I spent Tuesday with the purchasing office of the state technical colleges. They will tender for a small six-axis industrial arm for training cells, where students tend machines and move parts up to eight hours a day. With our other customers we plan 400 arms a year.

The arm lifts 4 kg, gripper included, with its centre of mass up to 50 mm ahead of the tool flange and 30 mm off its axis. Reach is 605 mm from the base axis to the wrist centre. It should turn at least 300° on its base, with 250°/s or more on every axis and 600°/s at the tool. Repeatability must be within ±0.05 mm.

Existing tables have four M10 threads on an 88 by 170 mm rectangle. Grippers are made for ISO 9409-1-31.5-4-M5. The arm works through a machine hatch 220 mm wide. Two people lift it onto the table, so it may weigh 32 kg at most.

The servo cabinet is bought separately and gives 200 V AC. No cable may hang outside between base and forearm, and ten 24 V signal lines must be available at the forearm for the gripper. The rooms are dry, and IP40 is asked for.

If power fails, no axis may drop. If the controller fails at full speed, each of the three main axes must still be stopped by the arm itself.

The tender gives points for repair on site: a college technician should change any wearing part or cable within half a day.

To win on price we need a works cost under €8,000 without the cabinet.

We have our own machining, sheet metal, painting and assembly, and regular suppliers of castings, mouldings, forgings, extrusions, gears, motors and cable sets.

# The design

**What the load asks of the axes**

The worst case is the arm stretched out level. The load then hangs 605 + 104 + 50 = 759 mm from the shoulder axis, J2, and gives 4 × 9.81 × 0.759 = 30 N m. I estimate the moving links at 13.3 kg with their centre 310 mm out, which adds 40 N m. J2 must hold 70 N m.

The elbow axis, J3, holds about 29 N m. The wrist's roll and bend, J4 and J5, see the load on a 157 mm lever. That is 6.2 N m, or about 6.7 with the wrist's own weight. The tool axis, J6, needs 4 × 9.81 × 0.03 = 1.2 N m. J1 is vertical and only accelerates: arm and load have about 3.8 kg m² when stretched.

**Getting through a 220 mm hatch**

The reach is split into links of 292 and 313 mm, so that the arm can fold onto itself. The first question is where the J2 motor goes. In line with its gear it would take 120 mm, the gear 54.5 mm and the upper arm's neck beyond the output another 61 mm. That makes 235.5 mm, which doesn't pass the hatch. So each motor of J1 to J5 lies beside its joint and drives it by a toothed belt. The arm is then 193 mm wide over its covers.

The second question is one cheek or two. A one-sided arm saves a bearing, but its wires must pass through the gear's spinning input and across the belt. I use forks at J2, J3 and J5. The gear enters the near cheek, and a hollow hub with a second bearing enters the far one. Belts run on the near side and wires on the far side. The second bearing's outer ring floats by 0.3 mm, so the gear alone locates the link.

**Gears and motors**

±0.05 mm at full reach leaves no room for backlash, so all six axes have strain wave gears. Planetary gears would be cheaper, but their play is multiplied by the reach. The units of J1 to J5 have their own crossed roller bearing.

The motors are stock 200 V servos for 6,000 rpm, with a spring-applied brake and an absolute encoder. Frameless motors would be shorter, but they need housings, brakes and encoders of our own, which the price doesn't allow. The ratios put every axis just under motor speed: J2 at 283°/s with 120:1 is 5,660 rpm.

Continuous torque is motor torque × ratio × 0.7, or the gear's permitted average if that is less:

- J1: 55 N m, with a 98 N m peak. 98 / 3.8 = 26 rad/s², or 0.3 s to its full 425°/s.
- J2: 1.27 × 120 × 0.7 = 107 N m against 70.
- J3: 49 N m against 29.
- J4: 0.32 × 80 × 0.7 = 18 N m against 6.7.
- J5: 7.7 N m against 6.7.
- J6: 0.095 × 50 × 0.7 = 3.3 N m against 1.2.

Each belted motor is screwed to a slotted steel plate, which slides to tension the belt. The J1 motor is hard to reach inside the base, so its plate has a bent tab with a jack screw.

**The last motor sits in the wrist**

J6 could be driven from the forearm through bevel gears, but these add play and couple J6 to J5. A 30 W motor of 28 mm frame fits inside the wrist instead. Its 85 mm length lies almost evenly about the J5 axis, so its 300 g hardly load J5. It drives a size 11 gear directly, and a crossed roller bearing carries the flange. The J5 belt has an idler on its back, visible through a small pane in the forearm cover.

**Fourteen castings for 400 arms**

The six links are hollow boxes with machined seats on several sides. Milled from solid, the upper arm would start as a block of about 410 × 165 × 140 mm, some 25 kg of aluminium. Die casting can't draw the undercut rooms, and 400 arms a year would have to pay for the dies. Sand casting in A356-T6 takes cores and needs only patterns and core boxes. Walls are about 5 mm in the base, shoulder, upper arm and forearm, 4.5 mm in the elbow and 4 mm in the wrist. The process asks for draft from a parting in the middle and 2 mm of stock on machined faces.

Six covers and two caps are cast in the same alloy with 3.3 mm walls and take the same paint. Flat closures and motor plates are laser cut. The gears' pulleys on J1 to J4, the hubs and the hollow shafts are turned from aluminium. The tool flange is stainless steel, because grippers are changed on it often.

**Stopping without the controller**

At full speed the stretched arm carries ½ × 3.8 × 7.4² = 104 J about J1. A lug on the shoulder meets a soft steel pin in the base just past ±170°. A polyurethane ring pads slow contact; a runaway bends the pin, which is then renewed.

J2 brings about 46 J. Two polyurethane buffers in the upper arm end it at 90° back. A third, on a bar pinned between the shoulder's cheeks, brakes it from 120° forward. Two flat buffers in the upper arm's crotch end J3 at −125° and 160°.

**Wires that twist**

The harness rises through J1's hollow shaft, crosses J2 and J3 through the far hubs, runs through J4's hollow shaft and enters the wrist through the J5 hub. Acetal sleeves keep it off the metal. Power and signals have braids of their own, tied on both sides of each joint from J1 to J4. J4 is the hardest case: 270° over 180 mm is 1,500° per metre, so the wires are fine-stranded and unjacketed.

One connector brings everything from the cabinet. Its phase contacts are rated 600 V, since the rectified supply is √2 × 200 = 283 V and rises while the motors brake. The ten signal lines have a second connector and end at an M12 socket on the forearm.

**Assembly and repair**

The base gets its J1 gear, then its motor from below, then the shoulder. Upper arm, elbow, forearm and wrist are joined on the bench and lowered between the shoulder's cheeks, where the J2 gear and hub go in from the two sides. The wiring follows, threaded outward, and the covers close last.

The wiring is six sections joined by plugs, so one can be renewed alone. The J1 and J4 belts come off over the unplugged and untied wires; the other three lie under covers. With its belt, motor or gear out, J2 or J3 has no brake and would drop on the technician. The arm therefore needs a prop that carries its links during such work; its shape and load have to be worked out.

**Check against the brief**

- Reach 605 mm: met, 292 + 313.
- Payload 4 kg: met on continuous torque on every axis. Gear life is to be tested. Held level all the time, J2 carries 70 N m against 67 for nominal life at 2,000 rpm, and J5 6.7 against 5.4. For eight hours a day, the life must first be worked out from the mean torque and speed of a real cycle. If it falls short, J2 or J5 needs a larger gear.
- Base turn: met, 340° against 300°. Speeds: met by gearing, 283°/s against 250 at the slowest axis and 680°/s against 600 at the tool.
- Repeatability and IP40: to be tested. The place to watch for IP40 is the shoulder's lid, which laps its hole by only 0.2 mm at the sides. The play of its screws can use that up, so the lid must be made wider; the cheeks leave 1 mm on each side.
- Hatch: met, 193 mm against 220. Mass: met, 28 kg against 32.
- Table: met, four Ø11 holes on 88 × 170 mm.
- Tool flange: met in bolt circle, recess, pin hole and outside diameter. A plain Ø52 flange would be 12 mm too wide for grippers that centre on the standard's Ø40, so its front 7 mm are turned down to that. The 3 mm rim behind keeps the hole for J6's gauge pin. Whether the standard asks for more than 7 mm is still to be looked up, which holds up only the tool flange.
- 200 V supply, inside cables and ten signal lines: met.
- Power failure: a brake on every motor, which holds J1 to J5 through their belts; to be tested.
- Mechanical stops: missed at J3 while J4 is rolled, otherwise to be tested. The rear stops of J2 and J3 have well under 1° left before the castings meet. Casting tolerance can take that away, so these buffers must be set further out, which costs a little travel.
- Half-day repair: missed at J2 and J3 as long as the arm has no prop, otherwise to be tested. The J1 gear is the longest job, since arm and shoulder must come off first.
- Cost: not costed, so the €8,000 isn't shown; suppliers' prices and our own hours must be added up before release. Sand castings, stock motors, belts and laser-cut plates serve it.

Other trade-offs: J2 goes only 90° back, because the upper arm then meets the shoulder's motor housing. J4 to J6 have software limits only. With J4 rolled, the forearm meets the upper arm before J3's ends, and the controller must prevent that. A failed one can't, so J3's stops must be moved to where they catch the elbow first at any roll of J4; the place has to be worked out, and it costs J3 some travel. The thick corner between the upper arm's crotch and near cheek may cast with a void, so the first castings should be X-rayed there.

**Open points**

The model that follows doesn't have these yet:

- J3's moved stops, which hold up its release.
- The prop for repairs, which holds it up too.
- The wider shoulder lid.
- The surer margin at the rear stops of J2 and J3.

design.py (build123d, millimetres) builds the pieces and their assembly, and ends with product, the parts list, where each made piece names the folder of its shop programs. Its other words: bodies: what moves as one, the first standing still; joins: how the copies of a body hold; joints: a tree, each at 0 in the pose drawn; couples: gears, screws, belts and cables; order: each copy with the way it comes from, and how far; show: about six seconds of the product at work; stands: false if it is held, hung or bolted down; mounted: what a wall, door or bench holds; carries: the load of its use; yearly: how many are made in a year; spec: the ratings, loads, sizes and flows of such a product; drives: what moves each axis; tools: tool points with their payload; harnesses: wires and cables with their ends, holds and runs, cut to length. Part 1 of 5:

FILE: design.py
"""Compact six-axis industrial arm: 4 kg payload, 605 mm reach, belt-driven strain wave joints, harness inside."""
import math
from collections import namedtuple
from functools import cache
from itertools import accumulate, count as numbers

from build123d import *


# ---------------------------------------------------------------- axes and pose
J2_HEIGHT, UPPER_ARM_LENGTH, J4_OFFSET, FOREARM_LENGTH, FLANGE_DISTANCE = 380, 292, 20, 313, 104
J2_POSE, J3_POSE, J5_POSE = -43, 158.5, 66  # from the stretched, upright arm; forward is positive
TRAVEL = {"J1": (-170, 170), "J2": (-90, 120), "J3": (-125, 160), "J4": (-270, 270), "J5": (-120, 120), "J6": (-360, 360)}

# Each link has its frame: x along it, y across the arm.
BASE = Location()
SHOULDER = Pos(0, 0, J2_HEIGHT)
UPPER_ARM = SHOULDER * Rot(0, J2_POSE - 90, 0)
ELBOW = UPPER_ARM * Pos(UPPER_ARM_LENGTH, 0, 0) * Rot(0, J3_POSE, 0)
FOREARM = ELBOW * Pos(0, 0, J4_OFFSET)
WRIST = FOREARM * Pos(FOREARM_LENGTH, 0, 0) * Rot(0, J5_POSE, 0)

FRONT, REAR, FAR, NEAR, UP, DOWN = (1, 0, 0), (-1, 0, 0), (0, 1, 0), (0, -1, 0), (0, 0, 1), (0, 0, -1)
ABOVE = (Align.CENTER, Align.CENTER, Align.MIN)
PITCH = {2: 0.4, 2.5: 0.45, 3: 0.5, 4: 0.7, 5: 0.8, 6: 1, 16: 1.5, 22: 1, 42: 1.5}
CLEARANCE = {2: 2.4, 2.5: 2.9, 3: 3.4, 4: 4.5, 5: 5.5, 10: 11}
DRILL_POINT = math.tan(math.radians(20))  # of a 140 degree drill
PRESS, LIGHT_PRESS = 0.02, 0.006  # interference of pressed seats; k5 in the small bearings
DRAFT = math.tan(math.radians(1.2))
LEAD_IN, STOCK, PLAY = 0.5, 2, 0.04  # chamfer of bores and spigots; machining stock on castings; off a spigot's diameter
CLOSE_PLAY = 0.01  # H6/h5, on the pilots that centre a wave generator in its gear
NIP = 0.02  # a bearing's outer ring is pinched by so much when its retainer seats
CORD, GLAND_DEPTH, GLAND_WIDTH = 1, 0.8, 1.4  # the O-rings of the wrist's gears are squeezed 20 % and fill 70 % of their glands

# A machined feature: "tap", "drill", "ream", "seat" (flat-bottomed) or "fit" (H7, with a lead-in), from its mouths inward.
Cut = namedtuple("Cut", "kind out points d depth")


def facing(point, out):
    """A place at the point, with its z along out."""
    return Plane(point, x_dir=FAR if abs(out[0]) > 0.01 else FRONT, z_dir=out).location


def ring(centre, out, circle, count, start=0):
    """The points of a bolt circle."""
    return [tuple((facing(centre, out) * Rot(0, 0, start + 360 * k / count) * Pos(circle / 2, 0, 0)).position) for k in range(count)]


def slanted(tilt):
    """The direction that leans so far from a link's z toward its x."""
    return math.sin(math.radians(tilt)), 0, math.cos(math.radians(tilt))


def on_side(points, y):
    return [(x, y, z) for x, z in points]


def shifted(points, way, distance):
    return [tuple(Vector(p) + Vector(way) * distance) for p in points]


def seen_from(link, place, points):
    """Points of a placed piece, in a link's frame."""
    return [tuple((link.inverse() * place * Pos(*p)).position) for p in points]


# ---------------------------------------------------------------- bought drive units
# Strain wave units with their own crossed roller bearing. z = 0 is the flange's input side; the output looks up.
Reducer = namedtuple("Reducer", "flange_d flange_t circle count screw body_d depth neck out_z out_d out_circle out_count out_screw "
                                "in_z in_d in_circle in_count in_screw shaft_d bore grams")
SIZE_25 = Reducer(115, 9, 102, 12, 4, 90, 27.5, 7, 21, 76, 57, 12, 4, -33.5, 42, 35.5, 6, 3, 35, 29, (1430, 450, 200))
SIZE_20 = Reducer(95, 8, 84, 12, 3, 74, 25.5, 7, 19, 62, 46, 8, 4, -31.5, 34, 27.5, 6, 3, 26, 21, (938, 276, 120))
SIZE_17 = Reducer(84, 7, 74, 12, 3, 64, 28.5, 7, 20, 54, 40, 12, 3, -35.5, 32, 25.5, 6, 3, 24, 19, (680, 210, 110))
SIZE_14 = Reducer(70, 4, 63, 6, 3, 54, 0, 6.5, 17.5, 48, 40, 12, 3, -0.7, 48, 0, 0, 0, 33, 8, (110, 80, 25))  # open: in_d is the recess for a cap, shaft_d its wave generator
# The J5 pulley is one with its shaft. That carries the wave generator between two sealed bearings: the one in the input cap is clamped
# by a ring and takes the thrust both ways; the other slides in a steel cap in the wrist's wall, loaded by a wave washer.
CAP_BEARING, CAP_BEARING_Z, TAIL_BEARING, TAIL_BEARING_Z = (10, 19, 5), 1, (6, 12, 4), 15.8  # bore, outside, width
INPUT_CAP_T, INPUT_CAP_PILOT, INPUT_CAP_BOSS, BELT_WAY = 1.5, 2, 31, (40, 22)  # the belt's way through the cap's flange: diameter, offset
J5_MOUTH_D, REDUCER_MOUTH_Z, J5_O_RING, INPUT_GLAND_Z = SIZE_14.shaft_d + 1, 5.5, 32, 3.8  # each cap seals in its end of the reducer
CLAMP_RING_T, CLAMP_RING_BORE, CLAMP_CIRCLE, CLAMP_SCREWS = 1, 17, 25, 3
TAIL_CAP_Z, TAIL_CAP_SPIGOT, TAIL_CAP_FLOOR, WAVE_WASHER = 15.4, 16, 0.8, (9.6, 11.8, 0.15, 0.6)  # the washer's bore, outside, thickness and fitted height
J5_HUB_D, J5_CAM, CROSS_PIN, CROSS_PIN_Z = 12.5, (10.5, 15), (2, 12, 0.4, 0.3), 8.2  # the generator's hub; its cam, z from and to; its ISO 8752 spring pin: diameter, length, wall, slot
PULLEY_RELIEF = (34, 8.6)  # milled in the cover: diameter, height
INPUT_COLLAR = 4.5  # the input shaft's thick end reaches so far into the housing
# A dowel clocks each link on its reducer. It is pressed into the bare casting and slides into the output, so no press force crosses a bearing.
DOWEL_D, DOWEL_LENGTH, DOWEL_DEPTH = 3, 8, 5
# An encoder is zeroed with a gauge pin through reamed holes in both links of its axis: J1 at a quarter turn, the others at 0
ZERO_D, ZERO_DEPTH, J4_ZERO_R, J6_ZERO_R, J1_ZERO_AT, J1_ZERO_TURN = 3, 3, 46.5, 22, (52.5, 50), 90

# AC servo motors with brake and absolute encoder. z = 0 is the flange's face; the sockets look along +x from a notch at the rear.
Motor = namedtuple("Motor", "watts frame corner_d length flange_t pilot_d pilot_h circle screw shaft_d shaft_length notch torque amps grams")
MOTOR_400 = Motor(400, 60, 80, 120, 6, 50, 3, 70, 4, 14, 30, 14, 1.27, 2.8, 1600)
MOTOR_200 = Motor(200, 60, 80, 101, 6, 50, 3, 70, 4, 14, 30, 14, 0.64, 1.5, 1200)
MOTOR_100 = Motor(100, 40, 54, 95, 5, 30, 2.5, 46, 3, 8, 24, 11, 0.32, 1.0, 640)
MOTOR_50 = Motor(50, 40, 54, 80, 5, 30, 2.5, 46, 3, 8, 19, 11, 0.16, 0.6, 500)
MOTOR_30 = Motor(30, 28, 37, 85, 6, 20, 2.5, 31, 2.5, 5, 16, 6, 0.095, 0.4, 300)
ENCODER_LENGTH, SOCKET_SPACING, SHAFT_FLAT = 22, 13, 0.5
KEY_WIDTH, KEY_LENGTH, KEY_PROUD, KEY_AT = 5, 20, 2, 18  # DIN 6885 A

# HTD belts: pitch, width, back and land from the pitch line, groove depth, its root and tip radii; then the motor pulley's face, flange and hub.
Belt = namedtuple("Belt", "pitch width back land groove_depth groove_r tip_r face flange_t hub_length")
HTD_5M = Belt(5, 9, 1.15, 0.57, 2.2, 1.65, 0.6, 11, 1, 8)
HTD_3M = Belt(3, 6, 0.8, 0.38, 1.3, 1.05, 0.3, 7, 0.8, 6)
# A belt stage: teeth of belt, reducer pulley and motor pulley; the reducer pulley's width, recess and web; belt's middle above the motor's face.
Stage = namedtuple("Stage", "reducer ratio motor belt teeth driven driver width recess web stand_off hub_outward")
STAGES = {
    "J1": Stage(SIZE_25, 50, MOTOR_400, HTD_5M, 74, 48, 30, 11, 4.5, 3.5, 12, True),  # its bearing may be tilted by 258 N m; a full stop of J2 gives 212
    "J2": Stage(SIZE_25, 100, MOTOR_400, HTD_5M, 88, 36, 30, 11, 4.5, 3.5, 23.5, False),
    "J3": Stage(SIZE_20, 100, MOTOR_200, HTD_5M, 94, 28, 25, 11, 4.5, 3.5, 23.5, False),
    "J4": Stage(SIZE_17, 50, MOTOR_100, HTD_3M, 75, 48, 30, 8, 4.5, 3.5, 17, False),
    "J5": Stage(SIZE_14, 100, MOTOR_50, HTD_3M, 117, 26, 25, 6.6, 0, 0, 8.5, True),
}
IDLER_AT, IDLER_BEARING, IDLER_SHIM, IDLER_THROW = (61, 14), (8, 22, 7), (8.1, 10, 0.5), 1.2  # from the J5 axis, along and across the belt
ARM_BEARING, WRIST_BEARING, J6_BEARING, J6_SEAL = (60, 78, 10), (40, 52, 7), (20, 36, 8), (25, 32, 4)  # bore, outside, width

# ---------------------------------------------------------------- base
BASE_HEIGHT, BASE_REAR, BASE_NOSE_CENTRE, BASE_WALL, BASE_DECK = 175, -146, -16, 5, 8
BASE_HALF, BASE_WAIST, BASE_NOSE, BASE_LIP = 75, 71, 59, 62
BASE_LEVELS = [(0, BASE_WAIST, 56), (72, BASE_WAIST, 57), (78, BASE_HALF, 57.5), (160, BASE_HALF, BASE_NOSE), (168, BASE_HALF, BASE_LIP),
               (BASE_HEIGHT, BASE_HALF, BASE_LIP)]  # z, half width, nose
FOOT_OUTLINE = [(58, 95), (-53, 95), (-78, 73), (-108, 73)]  # one side
FOOT_THICK, FOOT_PAD, HEEL_LIFT = 12, (56, 16), 3.5  # the pad between the bolts: length, height
FOOT_BLEND = {11: 7, 14: 3.5, 18: 1.2, 25: -0.3}  # the nose sweeps out into the foot: height, and how far it stands off the wall there
FOOT_BOLTS = [(x, y) for x in (-44, 44) for y in (-85, 85)]
BOLT_LAND, BOLT_LAND_X, BOLT_LAND_Z = (35, 13, 22), 46, 10.5  # milled from the side for ISO 7089 washers: length, height, depth; middle; floor
SCOOP_AT, SCOOP_RADII, SCOOP_TOP = (-41, 93), (29, 25), 58  # room for the socket wrench over the rear bolts
SIDE_PLATE, SIDE_PLATE_AT, SIDE_WINDOW, SIDE_SCREWS = (119, 84, 2), (-83.5, 122), (98, 66), (110, 75)
PANEL, PANEL_Z, PANEL_WINDOW, PANEL_SCREWS = (128, 138, 2), 97, (108, 118), (118, 126)
BOTTOM_PLATE, BOTTOM_OPENING, BOTTOM_CENTRE, BOTTOM_SEAT, BOTTOM_THICK = (-140, 62), (-133, 52), -12, 7, 2  # rear, half width
BOTTOM_SCREWS = [(x, y) for x in (-122, -70, -12) for y in (-57, 57)] + [(45, 0)]
STRIP, STRIP_X, STRIP_SCREWS, STRIP_COUNTERSINK = (136, 11, 3), -128, 122, 9
MAIN_SOCKET_AT, MAIN_SOCKET = (-29, 76), (54, 21, 42)  # y, z; shell diameter and length, thread
USER_SOCKET_AT, USER_SOCKET = (-34, 134), (34, 12, 22)
PANEL_STUD_AT, LOCK_WASHER = (42, 56), (4.3, 8, 0.5)  # y, z; bore, outside, thickness
# The J1 stop meets at +-170.4. Its ring pads a slow touch. A runaway of the stretched, loaded arm (104 J) bends the soft steel pin 26 degrees
# in its well, at 10 kN, which lug and seat bear with 140 MPa. Pin and ring are then renewed
STOP_RADIUS, STOP_HEADING, STOP_LUG, STOP_NOTCH_D = 75, 49, (9, 8), 24  # where the shoulder's lug lies; its waist and height between two notches
STOP_FOOT, STOP_NECK_D, STOP_TIP, STOP_FILLET, STOP_BUFFER = (20, 30), 16, (12, 7), 1.2, (11.8, 16, 7)  # diameter, length; the ring stretched over the tip
STOP_WELL, STOP_WELL_DEPTH, STOP_PIN_BOSS = (36, 18), 20, (17, 58)  # the boss's radius and length
LEDGE_Z, LEDGE, LEDGE_THICK, EARTH_AT = 84, (-7, 23, 20), 7, (16, 32)  # for a harness bracket and the earth screw: x from, x to, y from
BOARD, BOARD_HOLES, STANDOFF_LENGTH, STANDOFF_D = (92, 60, 1.6), (84, 52), 8, 4.2
BOARD_CORNER_R = 4  # clears the round corners of the base's cast window
CELL_X, CELL_ROWS, HOLDER_PEGS, PEG_D = 17.5, (17.7, 0, -17.7), [(-2.75, -6), (-49.23, 6)], 2.64  # AA holders: plus terminal, and pegs from there

# ---------------------------------------------------------------- shoulder and upper arm
RIM_Y, ARM_WIDTH, WALL, COVER_WALL = 70, 193, 5, 3.3
COVER_GRIP, THIN_COVER_GRIP, SCALLOP_D, COVER_BOSS_R, RIM_BOSS_R = 6, 3.5, 9, 7.3, 4.5
SHOULDER_RIM = [(0, 64), (-32, 55.5), (-55.5, 32), (-64, 0), (-60, -28), (-63, -50), (-72, -68), (-86, -80), (-98, -91), (-103, -107), (-104, -135), (-102, -165),
                (-92, -186), (-73, -194), (-45, -195), (-10, -195), (20, -195), (33, -192), (38, -181), (38, -155), (37, -118), (38, -86), (43, -62), (52, -41), (61, -21), (64, 0), (55.5, 32), (32, 55.5)]
SHOULDER_CROWN = [(0, 35), (-17, 30), (-30, 17), (-36, 0), (-38, -28), (-44, -55), (-54, -76), (-67, -90), (-76, -100), (-82, -113), (-83, -135), (-82, -156),
                  (-76, -170), (-64, -176), (-42, -177), (-14, -177), (6, -177), (15, -175), (18, -167), (18, -150), (17, -116), (17, -84), (20, -56), (26, -34), (32, -15), (35, 0), (30, 17), (17, 30)]
SHOULDER_WAIST = [(0, 66), (-33, 57), (-57, 33), (-66, 0), (-62, -28), (-65, -50), (-73, -66.5), (-87, -78.5), (-102, -93), (-111, -109), (-113, -135), (-110, -166),
                  (-97, -188), (-74, -196), (-45, -197), (-5, -197), (34, -197), (51, -194), (57, -182), (57, -155), (51, -120), (41, -88), (45, -62), (54, -42), (63, -21), (66, 0), (57, 33), (33, 57)]
SHOULDER_SCREWS = [(31, 52.5), (-52.5, 31), (53, -30.5), (-58.5, -50), (32.5, -105), (-99.5, -141)]
SHOULDER_GAP, CHEEK_WALL = 34, 7  # half the room between the cheeks
ROOF_RIDGE, ROOF_SLOPE, ROOF_REAR = (-48, -66), 34, (-135, -109)
LID, LID_SCREWS, ROOF_HOLE = (88, 66, 1.5), (78, 52), (67, 65.6)
NECK_R, NECK_HEIGHT, NECK_GAP, OUTPUT_WALL = 62, 22, 1, 7
FLANGE_ROOM, STOP_PAD = 13, ((34, 56), 68)  # over the J1 flange screws; the lug's pad: x from and to, y
REAR_PAD = ((-116, -100), (-178, -166), 14)  # x, z, half width
COVER_DENT, COVER_DENT_R, COVER_DENT_SLANT, COVER_TAB_AT, COVER_TAB = (-50, -203), 11, 14, (0, -193), (8, 7, 14)  # under the shoulder covers

ARM_RIM = [(348, 3), (342, -25), (323, -47), (295, -56), (270, -54), (250, -44), (231, -32), (208, -21), (184, -13), (160, -10), (137, -9), (114, -6), (97, 2),
           (85, 22), (78, 46), (83, 65), (95, 77.5), (112, 87), (138, 97), (162, 102), (188, 102), (220, 96), (250, 85), (286, 70), (316, 55), (338, 34)]
ARM_CROWN = [(334, 3), (329, -18), (315, -34), (294, -42), (274, -41), (256, -33), (236, -20), (212, -7), (188, 2), (163, 8), (139, 10), (120, 10), (109, 15),
             (102, 29), (96, 46), (96, 59), (105, 68), (120, 75), (142, 84), (165, 88), (188, 88), (217, 82), (246, 71), (281, 56), (308, 43), (326, 27)]
ARM_SCREWS = [(340, -20), (264, -46.5), (196, -12), (145, -4.5), (83, 44), (185, 97.5), (238, 85), (310, 53.5)]
ARM_NECK = [(-56, 0), (-48.5, -28), (-28, -48.5), (0, -56), (24, -50), (55, -38), (100, -22), (146, -7), (160, 12), (152, 50), (122, 72), (92, 73), (60, 64), (30, 58), (0, 56), (-28, 48.5), (-48.5, 28)]
ARM_NECK_HALF, ARM_NECK_ROUND, ARM_FLARE = 32, 8, (-14, -7)  # the wide part sweeps this far into the neck
# A hollow blend climbs from each flank of the neck to the wide part: its foot, its head, and at each distance from the middle its share of the way.
ARM_BLEND = ([(70.5, 44), (71, 20), (78, 0), (92, -12), (114, -9), (125, 20), (110, 58), (86, 61)], [(81, 44), (88, 22), (93, 13), (101, 4), (114, -1), (122, 20), (108, 54), (90, 58)])
ARM_BLEND_LEVELS = {30: 0, 33: 0.35, 39: 0.68, 52: 1}
ARM_GAP, ARM_BOSS_Y, ARM_BOSS_R, ARM_GATE_X = 52, 38, 53, -56.3  # the last is a small flat where the gate is milled off
# Folded back, the elbow lies in the crotch, and the forearm's covers in a relief of the cheeks' rear edges
ARM_CROTCH, CROTCH_WALL = [(118, -40), (150, -10.5), (196, 4), (141.5, 79), (104, 118)], 4
ARM_RELIEF, ARM_RELIEF_HALF = [(249, 100), (200, 64), (174, 65), (155, 73), (138, 91), (120, 116), (249, 116)], 60.5
# Polyurethane buffers end J2 and J3 just past their travel. Squeezed by a third of their height, they stop the stretched, loaded arm from full speed
# (46 J at J2, 14 J at J3) before the castings meet. A seat has its buffer's diameter and height, its x and z, its tilt, and its places across
END_BUFFER, FLAT_BUFFER, BAR_BUFFER, BUFFER_STUD, BUFFER_BULGE = (30, 15), (36, 6), (30, 20), (6, 6), 2.5
Seat = namedtuple("Seat", "buffer at tilt across")
ARM_SEATS = {"J2 rear": Seat(END_BUFFER, (93.5, 71.3), -26, (-16.5, 16.5)), "J3 front": Seat(FLAT_BUFFER, (174, -3.8), 161, (0,)), "J3 rear": Seat(FLAT_BUFFER, (179.3, 26.9), 56, (0,))}
# Cast pads back the seats and the places that the buffers strike: side view, half width
ARM_PADS = [([(56, 63), (74, 55.5), (95, 55.5), (136, 85), (128, 100), (56, 80)], 40), ([(150, -10), (150, 13.5), (174, 31), (196, 4)], 24), ([(26, -48), (88, -26), (75, -18), (34, -33)], ARM_NECK_HALF)]
ROOF_PAD = [(-44, -68), (-52, -86), (-110, -114.5), (-110, -92)]
# J2's front buffer stands on a bar that is pinned between the cheeks once the lid is on: its sizes, the middle of its top, its tilt
STOP_BAR, STOP_BAR_TOP, STOP_BAR_TILT = (66, 30, 15), (22, -81.5), 12
BAR_PIN, BAR_PIN_PITCH = (8, 20, 1.5, 1), 17  # ISO 8752: diameter, length, wall, slot; a full stop puts 4 kN on each, a fifth of what shears it

# ---------------------------------------------------------------- elbow, forearm and wrist
# Sections along a link: x, half width, bottom, top, fullness (2 is an ellipse).
ELBOW_ROWS = [(-50, 35, -71, 73, 3.5), (-21, 39, -73, 73.5, 3.5), (8, 42.5, -75, 73, 3.3), (37, 46, -71, 72, 2.9), (66, 49, -53, 71, 2.4), (95, 50, -28, 70, 2)]
ELBOW_REAR, J4_SEAM, SEAM_GAP, ELBOW_HALF, J4_SEAT, LIGHT_WALL = -48, 93, 1, 36, 82, 4.5
ELBOW_CAP_HEIGHT, ELBOW_CAP_CROWN = 34, (18, -40, 42, 3)
ELBOW_CAP_SCREWS = [(-28.5, -45), (28.5, -45), (-26, 55), (26, 55)]  # y, z
ELBOW_CAP_BOSS_R = 6.5  # the J4 motor lies between the lower two bosses
STOP_BOSS_AT, STOP_BOSS_D, STOP_BOSS_Y = (81, 0), 16, 50
J4_LUG = ((-24, -15), (-7, 7), (37, 75))  # hangs from the elbow's roof, for a harness bracket: x, y, z
ELBOW_PLUG_AT, FOREARM_PLUG_AT, PLUG_PAD_D, TOOL_SOCKET_AT = (45, 0, 74.5), (123, 0, 53), 13, (217, 0, 50)  # each plug lies flush in a low pad
TOOL_SOCKET, TOOL_SOCKET_WALL, TOOL_PLUG_AT = (16, 15, 20, 4), 3.2, (213, -16, -2)  # M12 socket: thread and its length, flange and its height

FOREARM_RIM = [(106, 0), (109, -17.5), (118, -33.5), (133, -44), (155, -43.5), (195, -41), (239, -43.5), (279, -49), (313, -53), (340, -47), (360, -29), (368, -2),
               (362, 23), (345, 41), (318, 48.5), (283, 49.5), (246, 50.5), (195, 51), (163, 52), (139, 49.5), (121, 37), (109.5, 19)]
FOREARM_CROWN = [(128, 0), (129, -9), (132, -17), (141, -23), (158, -25), (195, -25), (239, -29), (279, -36), (313, -41), (334, -36), (349, -22), (355, -2),
                 (350, 18), (337, 32), (317, 38), (283, 37), (246, 33), (195, 29), (160, 30), (143, 29), (133, 22), (129, 11)]
FOREARM_SCREWS = [(140, 45.5), (110.5, 0), (136, -40.5), (247, 46), (244, -39.5), (344, 36), (340, -41.5)]
FOREARM_ROOT = [(J4_SEAM - 1.5, 50), (114, 50), (130, 47), (150, 38)]  # x, radius
FOREARM_RIM_Y, WRIST_WIDTH, FOREARM_TAPER, COVER_BAY_X, COVER_BAY_R = 36, 95, 3.5, 160.5, 55.5  # the covers are let into the round root
FOREARM_GAP, FOREARM_CROTCH, FOREARM_BOSS_R, FOREARM_BOSS_Y, CROTCH_HOLE_D = 31, 243, 38, (-25.5, 29), 50
OPENING_AT, OPENING, OPENING_BEVEL = (252, 2.5), (21, 16), 13.7  # its edge is bevelled from this height on
PANE_LAP, PANE_THICK, PANE_SEAT, PANE_PLAY = 4, 1.5, 12.9, 0.3  # a clear pane behind the opening keeps fingers from the J5 belt

WRIST_ROWS = [(-42, 25, -45, 45, 4.5), (-21, 29, -51, 51, 4.5), (0, 30, -50, 50, 4.5), (21, 29, -44, 44, 4), (42, 28, -36, 36, 2.9), (64, 30, -35, 35, 2.3)]
WRIST_REAR, WRIST_NOSE, WRIST_NOSE_R, WRIST_FLATS, WRIST_WALL = -40, 62, 32, (-23.5, 27), 4  # the nose's rim is bevelled down to this radius
WRIST_EAR_AT, WRIST_EAR_D, WRIST_EAR_WIDTH = (39, -43.5), 12, 8
WRIST_CAP_HEIGHT, WRIST_CAP_CROWN = 18, (15, -29, 29, 3.5)
WRIST_CAP_SCREWS = [(y, z) for y in (-20.5, 20.5) for z in (-28, 28)]

# J6, measured from the wrist centre along the tool axis; cup-type strain wave set, size 11
J6_MOTOR_FACE, J6_BULKHEAD, SPLINE_SEAT, J6_BEARING_AT, J6_JOINT = 44, 48, 61, 80, 86
SPLINE_D, SPLINE_WIDTH, SPLINE_CIRCLE, CUP_D, CUP_LENGTH, CUP_BOSS, CUP_CIRCLE = 40, 5, 35, 28, 17.2, (7, 17.5, 2.4), 12.5
GENERATOR_HUB, GENERATOR_SCREW = (12.5, 8.6), 6.8  # behind the spline's seat
J6_SPIGOT_D, J6_CIRCLE, FLANGE_CIRCLE, J6_DOWEL = 44, 50, 14, (2.5, 16)  # two dowels through cup, shaft and flange carry the torque; they are pressed into the shaft
J6_HOUSING_D, J6_HOUSING_END, J6_GROOVES, RETAINER_D, RETAINER_END = 60, 89, (67, 74), 58, 93.5
SPIGOT_O_RING, SPIGOT_GLAND_AT, RETAINER_O_RING = 42, 58.5, 37  # bores; a third O-ring lies round the motor's pilot
J6_CLAMP_GAP = 0.2  # housing and shaft end so far short, so that retainer and flange clamp the crossed roller's rings
RETAINER_CORD, RETAINER_GLAND = 1.5, 1.25  # this O-ring lies round the bearing, and is thicker to take up its width
RETAINER_PILOT = RETAINER_O_RING + 2 * RETAINER_CORD  # enters the gland's mouth and centres the lip seal
FLANGE_D, FLANGE_THICK, TOOL_CIRCLE, TOOL_RECESS, TOOL_PIN, TOOL_DEPTH = 52, 10, 31.5, 20, 5, 6  # ISO 9409-1-31.5-4-M5; blind holes keep screws off the retainer
TOOL_FRONT = (40, 7)  # diameter (h8), length; the rim behind it has the zero hole

# ---------------------------------------------------------------- small pieces
LARGE_PLATE_D, LARGE_PLATE_T, LARGE_PLATE_CIRCLE, LARGE_PLATE_TRAVEL = 86, 4, 73, 3
SMALL_PLATE_OUTLINE = [(-31, -21), (21, -21), (31, -5), (31, 5), (21, 21), (-31, 21)]
SMALL_PLATE_T, SMALL_PLATE_SLOTS, SMALL_PLATE_TRAVEL = 3, [(26, 0), (-26, -12), (-26, 12)], 2
LARGE_PLATE_SLOTS = [p[:2] for p in ring((0, 0, 0), UP, LARGE_PLATE_CIRCLE, 4, 45)]
# The J1 plate's posts stand outside the belt's loop. A jack screw in its tab, reached through the panel's window, bears on the rear post.
J1_PLATE_OUTLINE, J1_PLATE_SLOTS, J1_PLATE_SLACK = [(-31, 32), (-18, 45), (-2, 45), (31, 31), (42, 8)], [(35.5, 0), (-15, -38), (-15, 38)], 3  # one side; more travel inward
JACK_TAB_X, JACK_TAB_HEIGHT, JACK_HEIGHT, POST_R, POST_DRAFT = 54, 22, 16, 6, 2
# The J3 motor is turned from its belt, so that a flat lies along the crotch.
J3_PLATE_OUTLINE, J3_PLATE_SLOTS, J3_PLATE_TURN = [(-31, 26), (-6, 43), (6, 43), (29, 29), (43, 6)], [(36.5, 0), (0, -36.5), (0, 36.5)], -131  # one side
PLATE_SLOTS = {"J1": J1_PLATE_SLOTS, "J2": LARGE_PLATE_SLOTS, "J3": J3_PLATE_SLOTS, "J4": SMALL_PLATE_SLOTS, "J5": SMALL_PLATE_SLOTS}
# A hub goes through its cheek with the bearing on it. The outer ring slides in its H7 seat, so that the reducer alone locates the link.
BEARING_FLOAT, RING_GAP = 0.3, 0.5  # from that ring to the seat's floor, and to the hub
Hub = namedtuple("Hub", "bearing shoulder_d pilot_d pilot_length flange_d flange_t circle count screw bore")
ARM_HUB, WRIST_HUB = Hub(ARM_BEARING, 64, 79, 8, 94, 5, 87, 8, 3, 50), Hub(WRIST_BEARING, 44, 53, 5.5, 68, 2.5, 61, 4, 3, 34)
WRIST_HUB_Y, SHAFT_FLANGE_T = 33.5, 2
J1_SHAFT, J4_SHAFT = (27, 25, 70, 64), (18, 16, 70, 47)  # hollow shafts: outside, bore, length, flange
# Plastic sleeves line each bore that the harness turns in, pressed in on the bench until their barb comes out: that bore, and its length.
SLEEVE_WALL, SLEEVE_PLAY, BARB_HEIGHT, BARB_LENGTH = 1.2, 0.1, 0.3, 2
SLEEVES = {**{name: (bore, length + SHAFT_FLANGE_T) for name, (_, bore, length, _) in (("J1", J1_SHAFT), ("J4", J4_SHAFT))},
           **{name: (hub.bore, hub.flange_t + hub.pilot_length + hub.bearing[2] - BARB_LENGTH) for name, hub in (("Arm", ARM_HUB), ("Wrist", WRIST_HUB))}}
BRACKET_WIDTH, BRACKET_T, BRACKET_FOOT, BRACKET_LEG, BRACKET_TIE, BRACKET_HOLES = 12, 2, 30, 30, 24, [(-25.5, 0), (-18.5, 0)]
BRACKET_BEND, BRACKET_CORNER, BRACKET_NOTCH, BRACKET_EYE, BRACKET_EYE_D = 3, 2, (4, 1.5), 18, 5  # a cable tie lies in the notches, or goes through the eye
LINK_EARTHS = {"shoulder": (-15, -11.5), "fork": (-15, -12), "elbow": (-20, 11.5), "forearm": (-15, -11.5)}  # each link's own earth screw, from the bracket beside it
CLIP_D, CLIP_T, CLIP_WIDTH, CLIP_REACH = 3.2, 1, 8, 8
POWER, SIGNALS = 1, -1  # the two sides on which their bundles lie


# ---------------------------------------------------------------- where the drives lie
def pitch_radius(belt, teeth):
    return teeth * belt.pitch / (2 * math.pi)


def belt_wraps(joint, centres):
    """Anticlockwise round a belt, for each wheel: centre, radius (negative for a back idler), heading on arrival, turn, run to the next."""
    stage = STAGES[joint]
    wheels = [(Vector(0, 0), pitch_radius(stage.belt, stage.driven)), (Vector(centres, 0), pitch_radius(stage.belt, stage.driver))]
    if joint == "J5":
        wheels.append((Vector(IDLER_AT), -IDLER_BEARING[1] / 2 - stage.belt.back))
    runs = []
    for (a, ra), (b, rb) in zip(wheels, wheels[1:] + wheels[:1]):
        run = math.sqrt((b - a).length ** 2 - (rb - ra) ** 2)
        runs.append((math.atan2((b - a).Y, (b - a).X) - math.atan2(rb - ra, run), run))
    return [(c, r, runs[k - 1][0], (runs[k][0] - runs[k - 1][0]) % math.copysign(math.tau, r), runs[k][1]) for k, (c, r) in enumerate(wheels)]


@cache
def belt_centres(joint):
    """The distance between the pulleys at which the belt is taut."""
    length = STAGES[joint].teeth * STAGES[joint].belt.pitch
    centres = length / 2
    for _ in range(12):
        centres += (length - sum(r * turn + run for _, r, _, turn, run in belt_wraps(joint, centres))) / 2
    return centres


def groove_angle(joint, wheel):
    """How far a pulley is turned for its grooves to take the belt's teeth."""
    wraps = belt_wraps(joint, belt_centres(joint))
    before = sum(r * turn + run for _, r, _, turn, run in wraps[:wheel])
    _, radius, heading, _, _ = wraps[wheel]
    return math.degrees(heading + (-before % STAGES[joint].belt.pitch) / radius) - 90


J2_SEAT, J3_SEAT, J5_SEAT = SHOULDER_GAP + CHEEK_WALL, ARM_BOSS_Y + CHEEK_WALL, FOREARM_RIM_Y - SIZE_14.flange_t
REDUCER_AT = {
    "J1": Pos(0, 0, BASE_HEIGHT),
    "J2": SHOULDER * facing((0, -J2_SEAT - SIZE_25.flange_t, 0), FAR),
    "J3": UPPER_ARM * facing((UPPER_ARM_LENGTH, -J3_SEAT - SIZE_20.flange_t, 0), FAR),
    "J4": FOREARM * facing((J4_SEAT, 0, 0), FRONT),
    "J5": FOREARM * facing((FOREARM_LENGTH, -FOREARM_RIM_Y, 0), FAR),
}
OUTPUT_TURN = {"J1": 0, "J2": J2_POSE - 90, "J3": J3_POSE, "J4": 0, "J5": J5_POSE}
BELT_HEADING = {"J1": 180, "J2": 109.5, "J3": 193, "J4": 270, "J5": 180}  # from the reducer to its motor
MOTOR_FLIP = {"J1": 0, "J2": 180, "J3": 180, "J4": 0, "J5": 180}
PLATE_TURN = {"J1": 0, "J2": 0, "J3": J3_PLATE_TURN, "J4": 0, "J5": 180}
SOCKET_HEADING = {"J1": 180, "J2": 135, "J3": J3_PLATE_TURN + 180, "J4": 180, "J5": 180}
OUTPUT_AT = {j: REDUCER_AT[j] * Rot(0, 0, OUTPUT_TURN[j]) for j in STAGES}
BELT_AT = {j: REDUCER_AT[j] * Pos(0, 0, s.reducer.in_z + s.recess - s.width / 2) * Rot(0, 0, BELT_HEADING[j]) for j, s in STAGES.items()}
INPUT_AT = {j: REDUCER_AT[j] * Rot(0, 0, BELT_HEADING[j] + groove_angle(j, 0)) for j in STAGES}
PULLEY_AT = {j: INPUT_AT[j] * Pos(0, 0, s.reducer.in_z) for j, s in STAGES.items()}
MOTOR_FACE = {j: BELT_AT[j] * Pos(belt_centres(j), 0, 0) * Rot(MOTOR_FLIP[j], 0, 0) * Pos(0, 0, -s.stand_off) for j, s in STAGES.items()}
PLATE_AT = {j: MOTOR_FACE[j] * Rot(0, 0, PLATE_TURN[j]) for j in STAGES}
MOTOR_AT = {j: MOTOR_FACE[j] * Rot(0, 0, SOCKET_HEADING[j]) for j in STAGES}
ROTOR_AT = {j: MOTOR_FACE[j] * Rot(0, 0, groove_angle(j, 1) * (-1 if MOTOR_FLIP[j] else 1)) for j in STAGES}
MOTOR_PULLEY_AT = {j: ROTOR_AT[j] * Pos(0, 0, s.stand_off) * Rot(180 * s.hub_outward, 0, 0) for j, s in STAGES.items()}
TOOL_AXIS = WRIST * facing((0, 0, 0), FRONT)
MOTOR_AT["J6"] = TOOL_AXIS * Pos(0, 0, J6_MOTOR_FACE) * Rot(0, 0, 90)
ROTOR_AT["J6"] = TOOL_AXIS * Pos(0, 0, J6_MOTOR_FACE) * Rot(0, 0, 180)
IDLER = FOREARM * facing((FOREARM_LENGTH - IDLER_AT[0], -FOREARM_RIM_Y, IDLER_AT[1]), NEAR)

# The faces that each link turns on, and the inner faces under their screws, in that link's frame.
J1_FACE = BASE_HEIGHT + SIZE_25.out_z - J2_HEIGHT
J2_FACE, J3_FACE = -J2_SEAT - SIZE_25.flange_t + SIZE_25.out_z, -J3_SEAT - SIZE_20.flange_t + SIZE_20.out_z
J4_FACE, J5_FACE = J4_SEAT + SIZE_17.out_z, -FOREARM_RIM_Y + SIZE_14.out_z
J1_FLOOR, J2_FLOOR, J3_FLOOR, J4_FLOOR, J5_FLOOR = J1_FACE + OUTPUT_WALL, J2_FACE + 9, J3_FACE + 9, J4_FACE + OUTPUT_WALL, J5_FACE + 3.5
DOWEL_GRIP = dict.fromkeys(STAGES, DOWEL_DEPTH) | {"J5": J5_FLOOR - J5_FACE}  # in the link; the tip stays within the pilot's recess, and passes the fork


def plate_holes(joint, link):
    """Where a motor plate's slots lie on its link. J1 and J4 hang under their seats; the others lie on theirs."""
    thick = LARGE_PLATE_T if STAGES[joint].motor.frame == 60 else SMALL_PLATE_T
    return seen_from(link, PLATE_AT[joint], [(x, y, 0 if MOTOR_FLIP[joint] else thick) for x, y in PLATE_SLOTS[joint]])


J2_MOTOR, J3_MOTOR, J4_MOTOR, J5_MOTOR = (seen_from(link, MOTOR_FACE[j], [(0, 0, 0)])[0] for j, link in (("J2", SHOULDER), ("J3", UPPER_ARM), ("J4", ELBOW), ("J5", FOREARM)))
ROOF_NORMAL = slanted(ROOF_SLOPE)
ROOF_EAVE = (85, ROOF_RIDGE[1] - (85 - ROOF_RIDGE[0]) * math.tan(math.radians(ROOF_SLOPE)))
LID_AT = facing((0, 0, ROOF_RIDGE[1] + ROOF_RIDGE[0] * math.tan(math.radians(ROOF_SLOPE))), ROOF_NORMAL) * Rot(0, 0, 90)
STOP_BAR_AT = facing(*on_side([STOP_BAR_TOP], 0), slanted(STOP_BAR_TILT))
STOP_PIN_AT = Rot(0, 0, STOP_HEADING + 180) * Pos(STOP_RADIUS, 0, BASE_HEIGHT)
PANEL_AT = facing((BASE_REAR, 0, PANEL_Z), FRONT) * Pos(0, 0, -PANEL[2])
NEAR_PLATE_AT, FAR_PLATE_AT = (facing((SIDE_PLATE_AT[0], way[1] * BASE_HALF, SIDE_PLATE_AT[1]), way) for way in (NEAR, FAR))
BOARD_AT = facing((SIDE_PLATE_AT[0], BASE_HALF + SIDE_PLATE[2] - STANDOFF_LENGTH, SIDE_PLATE_AT[1]), NEAR)
# Harness brackets, in their link's frame: the origin is under the leg, and the foot lies along -x.
BRACKET_AT = {
    "base": facing((0, 7, LEDGE_Z), DOWN) * Rot(0, 0, 90),
    "shoulder": facing((-5, J2_SEAT, -72), FAR),
    "barrel": facing((-9, J2_FLOOR, 0), FAR) * Rot(0, 0, 180),
    "fork": facing((206, ARM_GAP + WALL + 1, 22), FAR) * Rot(0, 0, 90),
    "elbow": facing((0, J3_FLOOR, 0), FAR) * Rot(0, 0, 160) * Pos(12, 0, 0),
    "forearm": facing((133, -25, 1), FAR) * Rot(0, 0, -125),
    "J4": facing((J4_LUG[0][0], 0, J4_OFFSET + 3.5), REAR) * Rot(0, 0, 90),
}
WRIST_CLIP_X = -6
CLIP_AT = {"forearm": {side: facing((256, FOREARM_RIM_Y, -8 * side), FAR) * Rot(0, 0, 90 * side) for side in (POWER, SIGNALS)},
           "wrist": {side: facing((WRIST_CLIP_X, 0, -27 * side), REAR) * Rot(0, 0, 90 * side) for side in (POWER, SIGNALS)}}
CLIP_HOLE = {link: [seen_from(BASE, place, [(CLIP_REACH, 0, 0)])[0] for place in places.values()] for link, places in CLIP_AT.items()}


def corners(size):
    return [(x * size[0] / 2, y * size[1] / 2, 0) for x in (-1, 1) for y in (-1, 1)]


def bracket_holes(name):
    return seen_from(BASE, BRACKET_AT[name], [(x, y, 0) for x, y in BRACKET_HOLES])


def bracket_middle(name):
    return seen_from(BASE, BRACKET_AT[name], [(-BRACKET_FOOT / 2, 0, 0)])


def earth_thread(name, depth):
    return Cut("tap", FAR, seen_from(BASE, BRACKET_AT[name], [(*LINK_EARTHS[name], 0)]), 4, depth)


def spot_face(out, floors, d, height):
    return Cut("seat", out, shifted(floors, out, height), d, height)


def dowel_point(unit):
    return ring((0, 0, unit.out_z), UP, unit.out_circle, 1, 180 / unit.out_count)


def output_cuts(joint, link, out, pilot, wall, used=None):
    """A link's face on a reducer's output: pilot, screw holes and dowel hole."""
    unit = STAGES[joint].reducer
    centre = seen_from(link, OUTPUT_AT[joint], [(0, 0, unit.out_z)])
    holes = seen_from(link, OUTPUT_AT[joint], ring((0, 0, unit.out_z), UP, unit.out_circle, unit.out_count))
    return {
        "output pilot": Cut("fit", out, shifted(centre, out, pilot), unit.out_d, pilot),
        "output holes": Cut("drill", out, [holes[k] for k in used or range(unit.out_count)], CLEARANCE[unit.out_screw], wall + STOCK + 1),
        "output dowel": Cut("ream", out, seen_from(link, OUTPUT_AT[joint], dowel_point(unit)), DOWEL_D - PRESS, wall + STOCK + 1),  # a stock undersize dowel reamer
    }


def zero_hole(centre, hub, depth, turn=0):
    """On a hub's bolt circle, between two of its screws."""
    return Cut("ream", FAR, ring(centre, FAR, hub.circle, 1, turn), ZERO_D, depth)


def fork_cuts(x, rim, unit, seat, hub, hub_seat):
    """A fork's two cheeks: the reducer's seat in the near one, the support hub's in the far one."""
    return {
        "reducer seat": Cut("seat", NEAR, [(x, -rim, 0)], unit.flange_d + 1, rim - seat),
        "reducer bore": Cut("fit", NEAR, [(x, -seat, 0)], unit.body_d, unit.neck + 1),
        "reducer threads": Cut("tap", NEAR, ring((x, -seat, 0), NEAR, unit.circle, unit.count), unit.screw, unit.neck + 2),
        "hub seat": Cut("seat", FAR, [(x, rim, 0)], hub.flange_d + 2, rim - hub_seat),
        "hub bore": Cut("fit", FAR, [(x, hub_seat, 0)], hub.pilot_d, unit.neck + 1),
        "hub threads": Cut("tap", FAR, ring((x, hub_seat, 0), FAR, hub.circle, hub.count, 180 / hub.count), hub.screw, unit.neck + 2),
        "cheek zero hole": zero_hole((x, hub_seat, 0), hub, unit.neck + 0.5),
    }


def buffer_thread(points, out):
    return Cut("tap", out, points, BUFFER_STUD[0], BUFFER_STUD[1] + 2)


def seat_cuts(name):
    """A sunk seat in the upper arm, with room for its buffer to bulge."""
    seat = ARM_SEATS[name]
    floors, out = [(seat.at[0], y, seat.at[1]) for y in seat.across], slanted(seat.tilt)
    return {f"{name} buffer seat": spot_face(out, floors, seat.buffer[0] + 2 * BUFFER_BULGE, seat.buffer[1]), f"{name} buffer thread": buffer_thread(floors, out)}


def bar_pins(x):
    """In the stop bar's frame, so far from its middle."""
    return [(x, side * BAR_PIN_PITCH / 2, -STOP_BAR[2] / 2) for side in (-1, 1)]


def rim_cuts(screws, rim, depth=8):
    return {"near cover threads": Cut("tap", NEAR, on_side(screws, -rim), 3, depth), "far cover threads": Cut("tap", FAR, on_side(screws, rim), 3, depth)}


# ---------------------------------------------------------------- what is machined on each casting
PANEL_HOLES = corners(PANEL_SCREWS) + [(x * PANEL_SCREWS[0] / 2, 12, 0) for x in (-1, 1)]
J5_USED_HOLES = (2, 3, 4, 8, 9, 10)  # the J6 motor lies over the others

BASE_CUTS = {
    "reducer bore": Cut("fit", UP, [(0, 0, BASE_HEIGHT)], SIZE_25.body_d, BASE_DECK + 1),
    "reducer threads": Cut("tap", UP, ring((0, 0, BASE_HEIGHT), UP, SIZE_25.circle, SIZE_25.count), SIZE_25.screw, BASE_DECK + 1.5),
    "stop pin hole": Cut("ream", UP, [tuple(STOP_PIN_AT.position)], STOP_FOOT[0], STOP_WELL_DEPTH + STOP_FOOT[1]),
    "stop pin thread": Cut("tap", NEAR, [tuple(STOP_PIN_AT.position - (0, STOP_PIN_BOSS[0], STOP_WELL_DEPTH + STOP_FOOT[1] / 2))], 4, 9),
    "zero hole": Cut("ream", UP, seen_from(BASE, Rot(0, 0, J1_ZERO_TURN), [(*J1_ZERO_AT, BASE_HEIGHT)]), ZERO_D, ZERO_DEPTH),
    "strip threads": Cut("tap", UP, [(STRIP_X, y * STRIP_SCREWS / 2, BASE_HEIGHT) for y in (-1, 1)], 4, BASE_DECK + 2),
    "bolt holes": Cut("drill", DOWN, [(x, y, 0) for x, y in FOOT_BOLTS], CLEARANCE[10], FOOT_THICK + 2),
    "dowel holes": Cut("ream", DOWN, [(0, y, 0) for _, y in FOOT_BOLTS[:2]], 6, 9),
    "post faces": spot_face(DOWN, plate_holes("J1", BASE), 16, STOCK + 1),
    "plate threads": Cut("tap", DOWN, plate_holes("J1", BASE), 4, 10),
    "bracket face": spot_face(DOWN, bracket_middle("base"), 36, STOCK + 1),
    "bracket threads": Cut("tap", DOWN, bracket_holes("base"), 3, 8.5),
    "earth face": spot_face(DOWN, [(*EARTH_AT, LEDGE_Z)], 18, STOCK + 1),
    "earth thread": Cut("tap", DOWN, [(*EARTH_AT, LEDGE_Z)], 4, 9),
    "panel threads": Cut("tap", REAR, [(BASE_REAR, y, PANEL_Z + z) for y, z, _ in PANEL_HOLES], 4, 9),
    "near plate threads": Cut("tap", NEAR, seen_from(BASE, NEAR_PLATE_AT, corners(SIDE_SCREWS)), 3, 7),
    "far plate threads": Cut("tap", FAR, seen_from(BASE, FAR_PLATE_AT, corners(SIDE_SCREWS)), 3, 7),
    "near edge threads": Cut("tap", NEAR, [(x, -FOOT_OUTLINE[0][1], 8) for x in (-20, 20)], 5, 8),
    "far edge threads": Cut("tap", FAR, [(x, FOOT_OUTLINE[0][1], 8) for x in (-20, 20)], 5, 8),
}
NECK_BOTTOM = BASE_HEIGHT + NECK_GAP - J2_HEIGHT
NOTCH_TURN = math.degrees(math.asin((STOP_NOTCH_D + STOP_LUG[0]) / (2 * STOP_RADIUS)))
SHOULDER_CUTS = {
    "flange room": Cut("seat", DOWN, [(0, 0, NECK_BOTTOM)], SIZE_25.flange_d + 2, FLANGE_ROOM),
    "housing room": Cut("seat", DOWN, [(0, 0, NECK_BOTTOM + FLANGE_ROOM)], SIZE_25.body_d + 3, 3),
    **output_cuts("J1", SHOULDER, DOWN, 4, OUTPUT_WALL),
    "stop notches": Cut("seat", DOWN, [ring((0, 0, NECK_BOTTOM), UP, 2 * STOP_RADIUS, 1, STOP_HEADING + side * NOTCH_TURN)[0] for side in (-1, 1)], STOP_NOTCH_D, STOP_LUG[1]),
    "J1 zero hole": Cut("ream", DOWN, [(*J1_ZERO_AT, NECK_BOTTOM + STOP_LUG[1])], ZERO_D, NECK_HEIGHT - STOP_LUG[1] + 1),
    "input room": Cut("seat", DOWN, [(0, 0, J1_FACE)], SIZE_25.shaft_d + 4, 2),
    "shaft bore": Cut("fit", DOWN, [(0, 0, J1_FACE + 2)], J1_SHAFT[0], OUTPUT_WALL + 1),
    "screw face": spot_face(UP, [(0, 0, J1_FLOOR)], J1_SHAFT[3] + 1, STOCK + 1),
    **fork_cuts(0, RIM_Y, SIZE_25, J2_SEAT, ARM_HUB, J2_SEAT),
    "plate seat": spot_face(NEAR, [J2_MOTOR], LARGE_PLATE_D + LARGE_PLATE_TRAVEL, RIM_Y + J2_MOTOR[1]),
    "plate threads": Cut("tap", NEAR, plate_holes("J2", SHOULDER), 4, 10),
    "bracket face": spot_face(FAR, bracket_middle("shoulder"), 36, STOCK + 1),
    "bracket threads": Cut("tap", FAR, bracket_holes("shoulder"), 3, 8.5),
    "earth thread": earth_thread("shoulder", 8.5),
    **rim_cuts(SHOULDER_SCREWS, RIM_Y),
    "lid threads": Cut("tap", ROOF_NORMAL, seen_from(BASE, LID_AT, corners(LID_SCREWS)), 3, 7),
    "stop bar pins": Cut("drill", FAR, seen_from(BASE, STOP_BAR_AT, bar_pins(J2_SEAT)), BAR_PIN[0], 2 * J2_SEAT + 1),
}
J2_BEARING_Y, J3_BEARING_Y = (seat - ARM_HUB.pilot_length - ARM_BEARING[2] for seat in (J2_SEAT, J3_SEAT))
J5_BEARING_Y = WRIST_HUB_Y - WRIST_HUB.pilot_length - WRIST_BEARING[2]
ARM_CUTS = {
    **output_cuts("J2", UPPER_ARM, NEAR, ARM_NECK_HALF + J2_FACE, J2_FLOOR - J2_FACE),
    "input room": Cut("seat", NEAR, [(0, J2_FACE, 0)], SIZE_25.shaft_d + 4, 2),
    "bearing seat": Cut("fit", FAR, [(0, ARM_NECK_HALF, 0)], ARM_BEARING[1], ARM_NECK_HALF - J2_BEARING_Y + BEARING_FLOAT),
    "bearing shoulder": Cut("seat", FAR, [(0, J2_BEARING_Y, 0)], ARM_BEARING[1] - 5, 5),
    "screw face": spot_face(FAR, [(0, J2_FLOOR, 0)], 66, STOCK + 1),
    "zero hole": zero_hole((0, ARM_NECK_HALF, 0), ARM_HUB, ZERO_DEPTH, 90),
    "barrel bracket threads": Cut("tap", FAR, bracket_holes("barrel"), 3, 8.5),
    **fork_cuts(UPPER_ARM_LENGTH, RIM_Y, SIZE_20, J3_SEAT, ARM_HUB, J3_SEAT),
    "plate threads": Cut("tap", NEAR, plate_holes("J3", UPPER_ARM), 4, 10),
    "bracket face": spot_face(FAR, bracket_middle("fork"), 40, STOCK + 1),
    "fork bracket threads": Cut("tap", FAR, bracket_holes("fork"), 3, 7.5),
    "earth thread": earth_thread("fork", 7.5),
    **rim_cuts(ARM_SCREWS, RIM_Y, 6.8),
    **{name: cut for seat in ARM_SEATS for name, cut in seat_cuts(seat).items()},
}
ELBOW_FRONT, FOREARM_REAR = J4_SEAM - SEAM_GAP / 2, J4_SEAM + SEAM_GAP / 2
ELBOW_CUTS = {
    **output_cuts("J3", ELBOW, NEAR, ELBOW_HALF + J3_FACE, J3_FLOOR - J3_FACE),
    "input room": Cut("seat", NEAR, [(0, J3_FACE, 0)], SIZE_20.shaft_d + 6, 2),
    "bearing seat": Cut("fit", FAR, [(0, ELBOW_HALF, 0)], ARM_BEARING[1], ELBOW_HALF - J3_BEARING_Y + BEARING_FLOAT),
    "bearing shoulder": Cut("seat", FAR, [(0, J3_BEARING_Y, 0)], ARM_BEARING[1] - 5, 4.5),
    "screw face": spot_face(FAR, [(0, J3_FLOOR, 0)], 58, STOCK + 1),
    "bracket threads": Cut("tap", FAR, bracket_holes("elbow"), 3, 8.5),
    "earth thread": earth_thread("elbow", 8.5),
    "J3 zero hole": zero_hole((0, ELBOW_HALF, 0), ARM_HUB, ZERO_DEPTH),
    "J4 zero hole": Cut("ream", FRONT, [(ELBOW_FRONT, J4_ZERO_R, J4_OFFSET)], ZERO_D, ZERO_DEPTH),
    "reducer seat": Cut("seat", FRONT, [(ELBOW_FRONT, 0, J4_OFFSET)], SIZE_17.flange_d + 2, ELBOW_FRONT - J4_SEAT),
    "reducer bore": Cut("fit", FRONT, [(J4_SEAT, 0, J4_OFFSET)], SIZE_17.body_d, SIZE_17.depth + 1),
    "reducer threads": Cut("tap", FRONT, ring((J4_SEAT, 0, J4_OFFSET), FRONT, SIZE_17.circle, SIZE_17.count), 3, 9.5),
    "pad faces": spot_face(REAR, plate_holes("J4", ELBOW), 12, STOCK + 1),
    "plate threads": Cut("tap", REAR, plate_holes("J4", ELBOW), 3, 9.5),
    "J4 bracket face": spot_face(REAR, bracket_holes("J4"), 18, STOCK + 1),
    "J4 bracket threads": Cut("tap", REAR, bracket_holes("J4"), 3, 10.5),
    "cap threads": Cut("tap", REAR, [(ELBOW_REAR, y, z) for y, z in ELBOW_CAP_SCREWS], 3, 8),
    "near stop thread": Cut("tap", NEAR, on_side([STOP_BOSS_AT], -STOP_BOSS_Y), 5, 7),
    "far stop thread": Cut("tap", FAR, on_side([STOP_BOSS_AT], STOP_BOSS_Y), 5, 7),
    "plug face": spot_face(UP, [ELBOW_PLUG_AT], PLUG_PAD_D + 3, 3),
    "plug thread": Cut("tap", UP, [ELBOW_PLUG_AT], 4, 9.5),
}
FOREARM_CUTS = {
    "housing room": Cut("seat", REAR, [(FOREARM_REAR, 0, 0)], SIZE_17.body_d + 2, 3.5),
    **output_cuts("J4", FOREARM, REAR, 5, OUTPUT_WALL),
    "input room": Cut("seat", REAR, [(J4_FACE, 0, 0)], SIZE_17.shaft_d + 4, 2),
    "shaft bore": Cut("fit", REAR, [(J4_FACE + 2, 0, 0)], J4_SHAFT[0], OUTPUT_WALL + 1),
    "J4 zero hole": Cut("ream", REAR, [(FOREARM_REAR, J4_ZERO_R, 0)], ZERO_D, COVER_BAY_X - COVER_BAY_R - FOREARM_REAR + 1),
    "crotch hole": Cut("seat", FRONT, [(FOREARM_CROTCH + 1, 0, 0)], CROTCH_HOLE_D, LIGHT_WALL + 2),
    "screw face": spot_face(FRONT, [(J4_FLOOR, 0, 0)], J4_SHAFT[3] + 1, 14),
    "near cover bay": spot_face(NEAR, [(COVER_BAY_X, -FOREARM_RIM_Y, 0)], 2 * COVER_BAY_R, 15),
    "far cover bay": spot_face(FAR, [(COVER_BAY_X, FOREARM_RIM_Y, 0)], 2 * COVER_BAY_R, 15),
    **fork_cuts(FOREARM_LENGTH, FOREARM_RIM_Y, SIZE_14, J5_SEAT, WRIST_HUB, WRIST_HUB_Y),
    "plate seat": spot_face(NEAR, [J5_MOTOR], 75, FOREARM_RIM_Y + J5_MOTOR[1]),
    "plate threads": Cut("tap", NEAR, plate_holes("J5", FOREARM), 3, 7.5),
    "idler thread": Cut("tap", NEAR, seen_from(FOREARM, IDLER, [(IDLER_THROW, 0, 0)]), 3, 6.5),
    "bracket face": spot_face(FAR, bracket_middle("forearm"), 34, STOCK + 1),
    "bracket threads": Cut("tap", FAR, bracket_holes("forearm"), 3, 6),
    "earth thread": earth_thread("forearm", 7),
    "clip thread": Cut("tap", FAR, CLIP_HOLE["forearm"], 3, 6.5),
    **rim_cuts(FOREARM_SCREWS, FOREARM_RIM_Y, 7),
    "socket face": spot_face(UP, [TOOL_SOCKET_AT], TOOL_SOCKET[2] + 1, 3),
    "socket thread": Cut("tap", UP, [TOOL_SOCKET_AT], TOOL_SOCKET[0], 8),
    "plug face": spot_face(UP, [FOREARM_PLUG_AT], PLUG_PAD_D + 3, 3),
    "plug thread": Cut("tap", UP, [FOREARM_PLUG_AT], 4, 7.5),
}
WRIST_CUTS = {
    **output_cuts("J5", WRIST, NEAR, J5_FACE - WRIST_FLATS[0], J5_FLOOR - J5_FACE, J5_USED_HOLES),
    "tail cap bore": Cut("fit", NEAR, [(0, J5_FACE, 0)], TAIL_CAP_SPIGOT, J5_FLOOR - J5_FACE + STOCK),
    "zero hole": zero_hole((0, WRIST_FLATS[1], 0), WRIST_HUB, ZERO_DEPTH),
    "bearing seat": Cut("fit", FAR, [(0, WRIST_FLATS[1], 0)], WRIST_BEARING[1], WRIST_FLATS[1] - J5_BEARING_Y + BEARING_FLOAT),
    "bearing shoulder": Cut("seat", FAR, [(0, J5_BEARING_Y, 0)], WRIST_BEARING[1] - 3, 4),
    "screw face": spot_face(FAR, [(0, J5_FLOOR, 0)], 47, 2),
    "nose bore": Cut("fit", FRONT, [(WRIST_NOSE, 0, 0)], J6_SPIGOT_D, WRIST_NOSE - J6_BULKHEAD),
    "motor pilot": Cut("fit", FRONT, [(J6_BULKHEAD, 0, 0)], MOTOR_30.pilot_d, 7),
    "motor holes": Cut("drill", FRONT, ring((J6_BULKHEAD, 0, 0), FRONT, MOTOR_30.circle, 4, 45), CLEARANCE[2.5], 7),
    "motor gland": Cut("seat", REAR, [(J6_MOTOR_FACE, 0, 0)], MOTOR_30.pilot_d + 3 * CORD, GLAND_DEPTH),
    "nose threads": Cut("tap", FRONT, ring((WRIST_NOSE, 0, 0), FRONT, J6_CIRCLE, 8, 22.5), 3, 8),
    "cap threads": Cut("tap", REAR, [(WRIST_REAR, y, z) for y, z in WRIST_CAP_SCREWS], 3, 6.5),
    "clip face": spot_face(REAR, CLIP_HOLE["wrist"], 12, STOCK + 1),
    "clip thread": Cut("tap", REAR, CLIP_HOLE["wrist"], 3, 7.5),
    "ear hole": Cut("drill", NEAR, on_side([WRIST_EAR_AT], -WRIST_EAR_WIDTH / 2), CLEARANCE[3], WRIST_EAR_WIDTH + 0.5),
    "key hole": Cut("tap", NEAR, [(SPLINE_SEAT - GENERATOR_SCREW, -31, 0)], 3, 11),
}


# ---------------------------------------------------------------- features that several pieces share
def turned(profile):
    """The sketch of a turned section, (radius, z) round its outline."""
    with BuildSketch(Plane.XZ) as section:
        with BuildLine():
            Polyline(*[p for p, before in zip(profile, profile[-1:] + profile) if math.dist(p, before) > 1e-6], close=True)
        make_face()
    return section.sketch


def tap_drill_depth(d, depth):
    return depth + 3 * PITCH[d]


@cache
def cut_shape(kind, d, depth):
    """What one machined feature takes away, its mouth at the origin."""
    r = d / 2
    if kind in ("tap", "ream"):
        core, deep = (r - PITCH[d] / 2, tap_drill_depth(d, depth)) if kind == "tap" else (r - 0.1, depth + 1)
        profile = [(r, 0.01), (r, -depth), (core, -depth), (core, -deep), (0, -deep - DRILL_POINT * core)]
    elif kind == "fit":
        profile = [(r + LEAD_IN + 0.01, 0.01), (r, -LEAD_IN), (r, -depth), (0, -depth)]
    else:
        profile = [(r, 0.01), (r, -depth), (0, -depth - DRILL_POINT * r * (kind == "drill"))]
    with BuildPart() as tool:
        revolve(turned([(0, 0.01), *profile]), Axis.Z)
    return tool.part


def machine(cuts):
    """Bores, seats, holes and threads in the part that is being built."""
    add([facing(p, cut.out) * cut_shape(cut.kind, cut.d, cut.depth) for cut in cuts.values() for p in cut.points], mode=Mode.SUBTRACT)


def bosses(points, out, radius, length, mode=Mode.ADD, draft=0):
    """Round bosses that stand on the points."""
    with Locations(*[facing(p, out) for p in points]):
        if draft:
            Cone(radius, radius - length * math.tan(math.radians(draft)), length, align=ABOVE, mode=mode)
        else:
            Cylinder(radius, length, align=ABOVE, mode=mode)


def plug_pad(top):
    bosses(shifted([top], UP, STOCK), DOWN, PLUG_PAD_D / 2, 10, draft=-8)
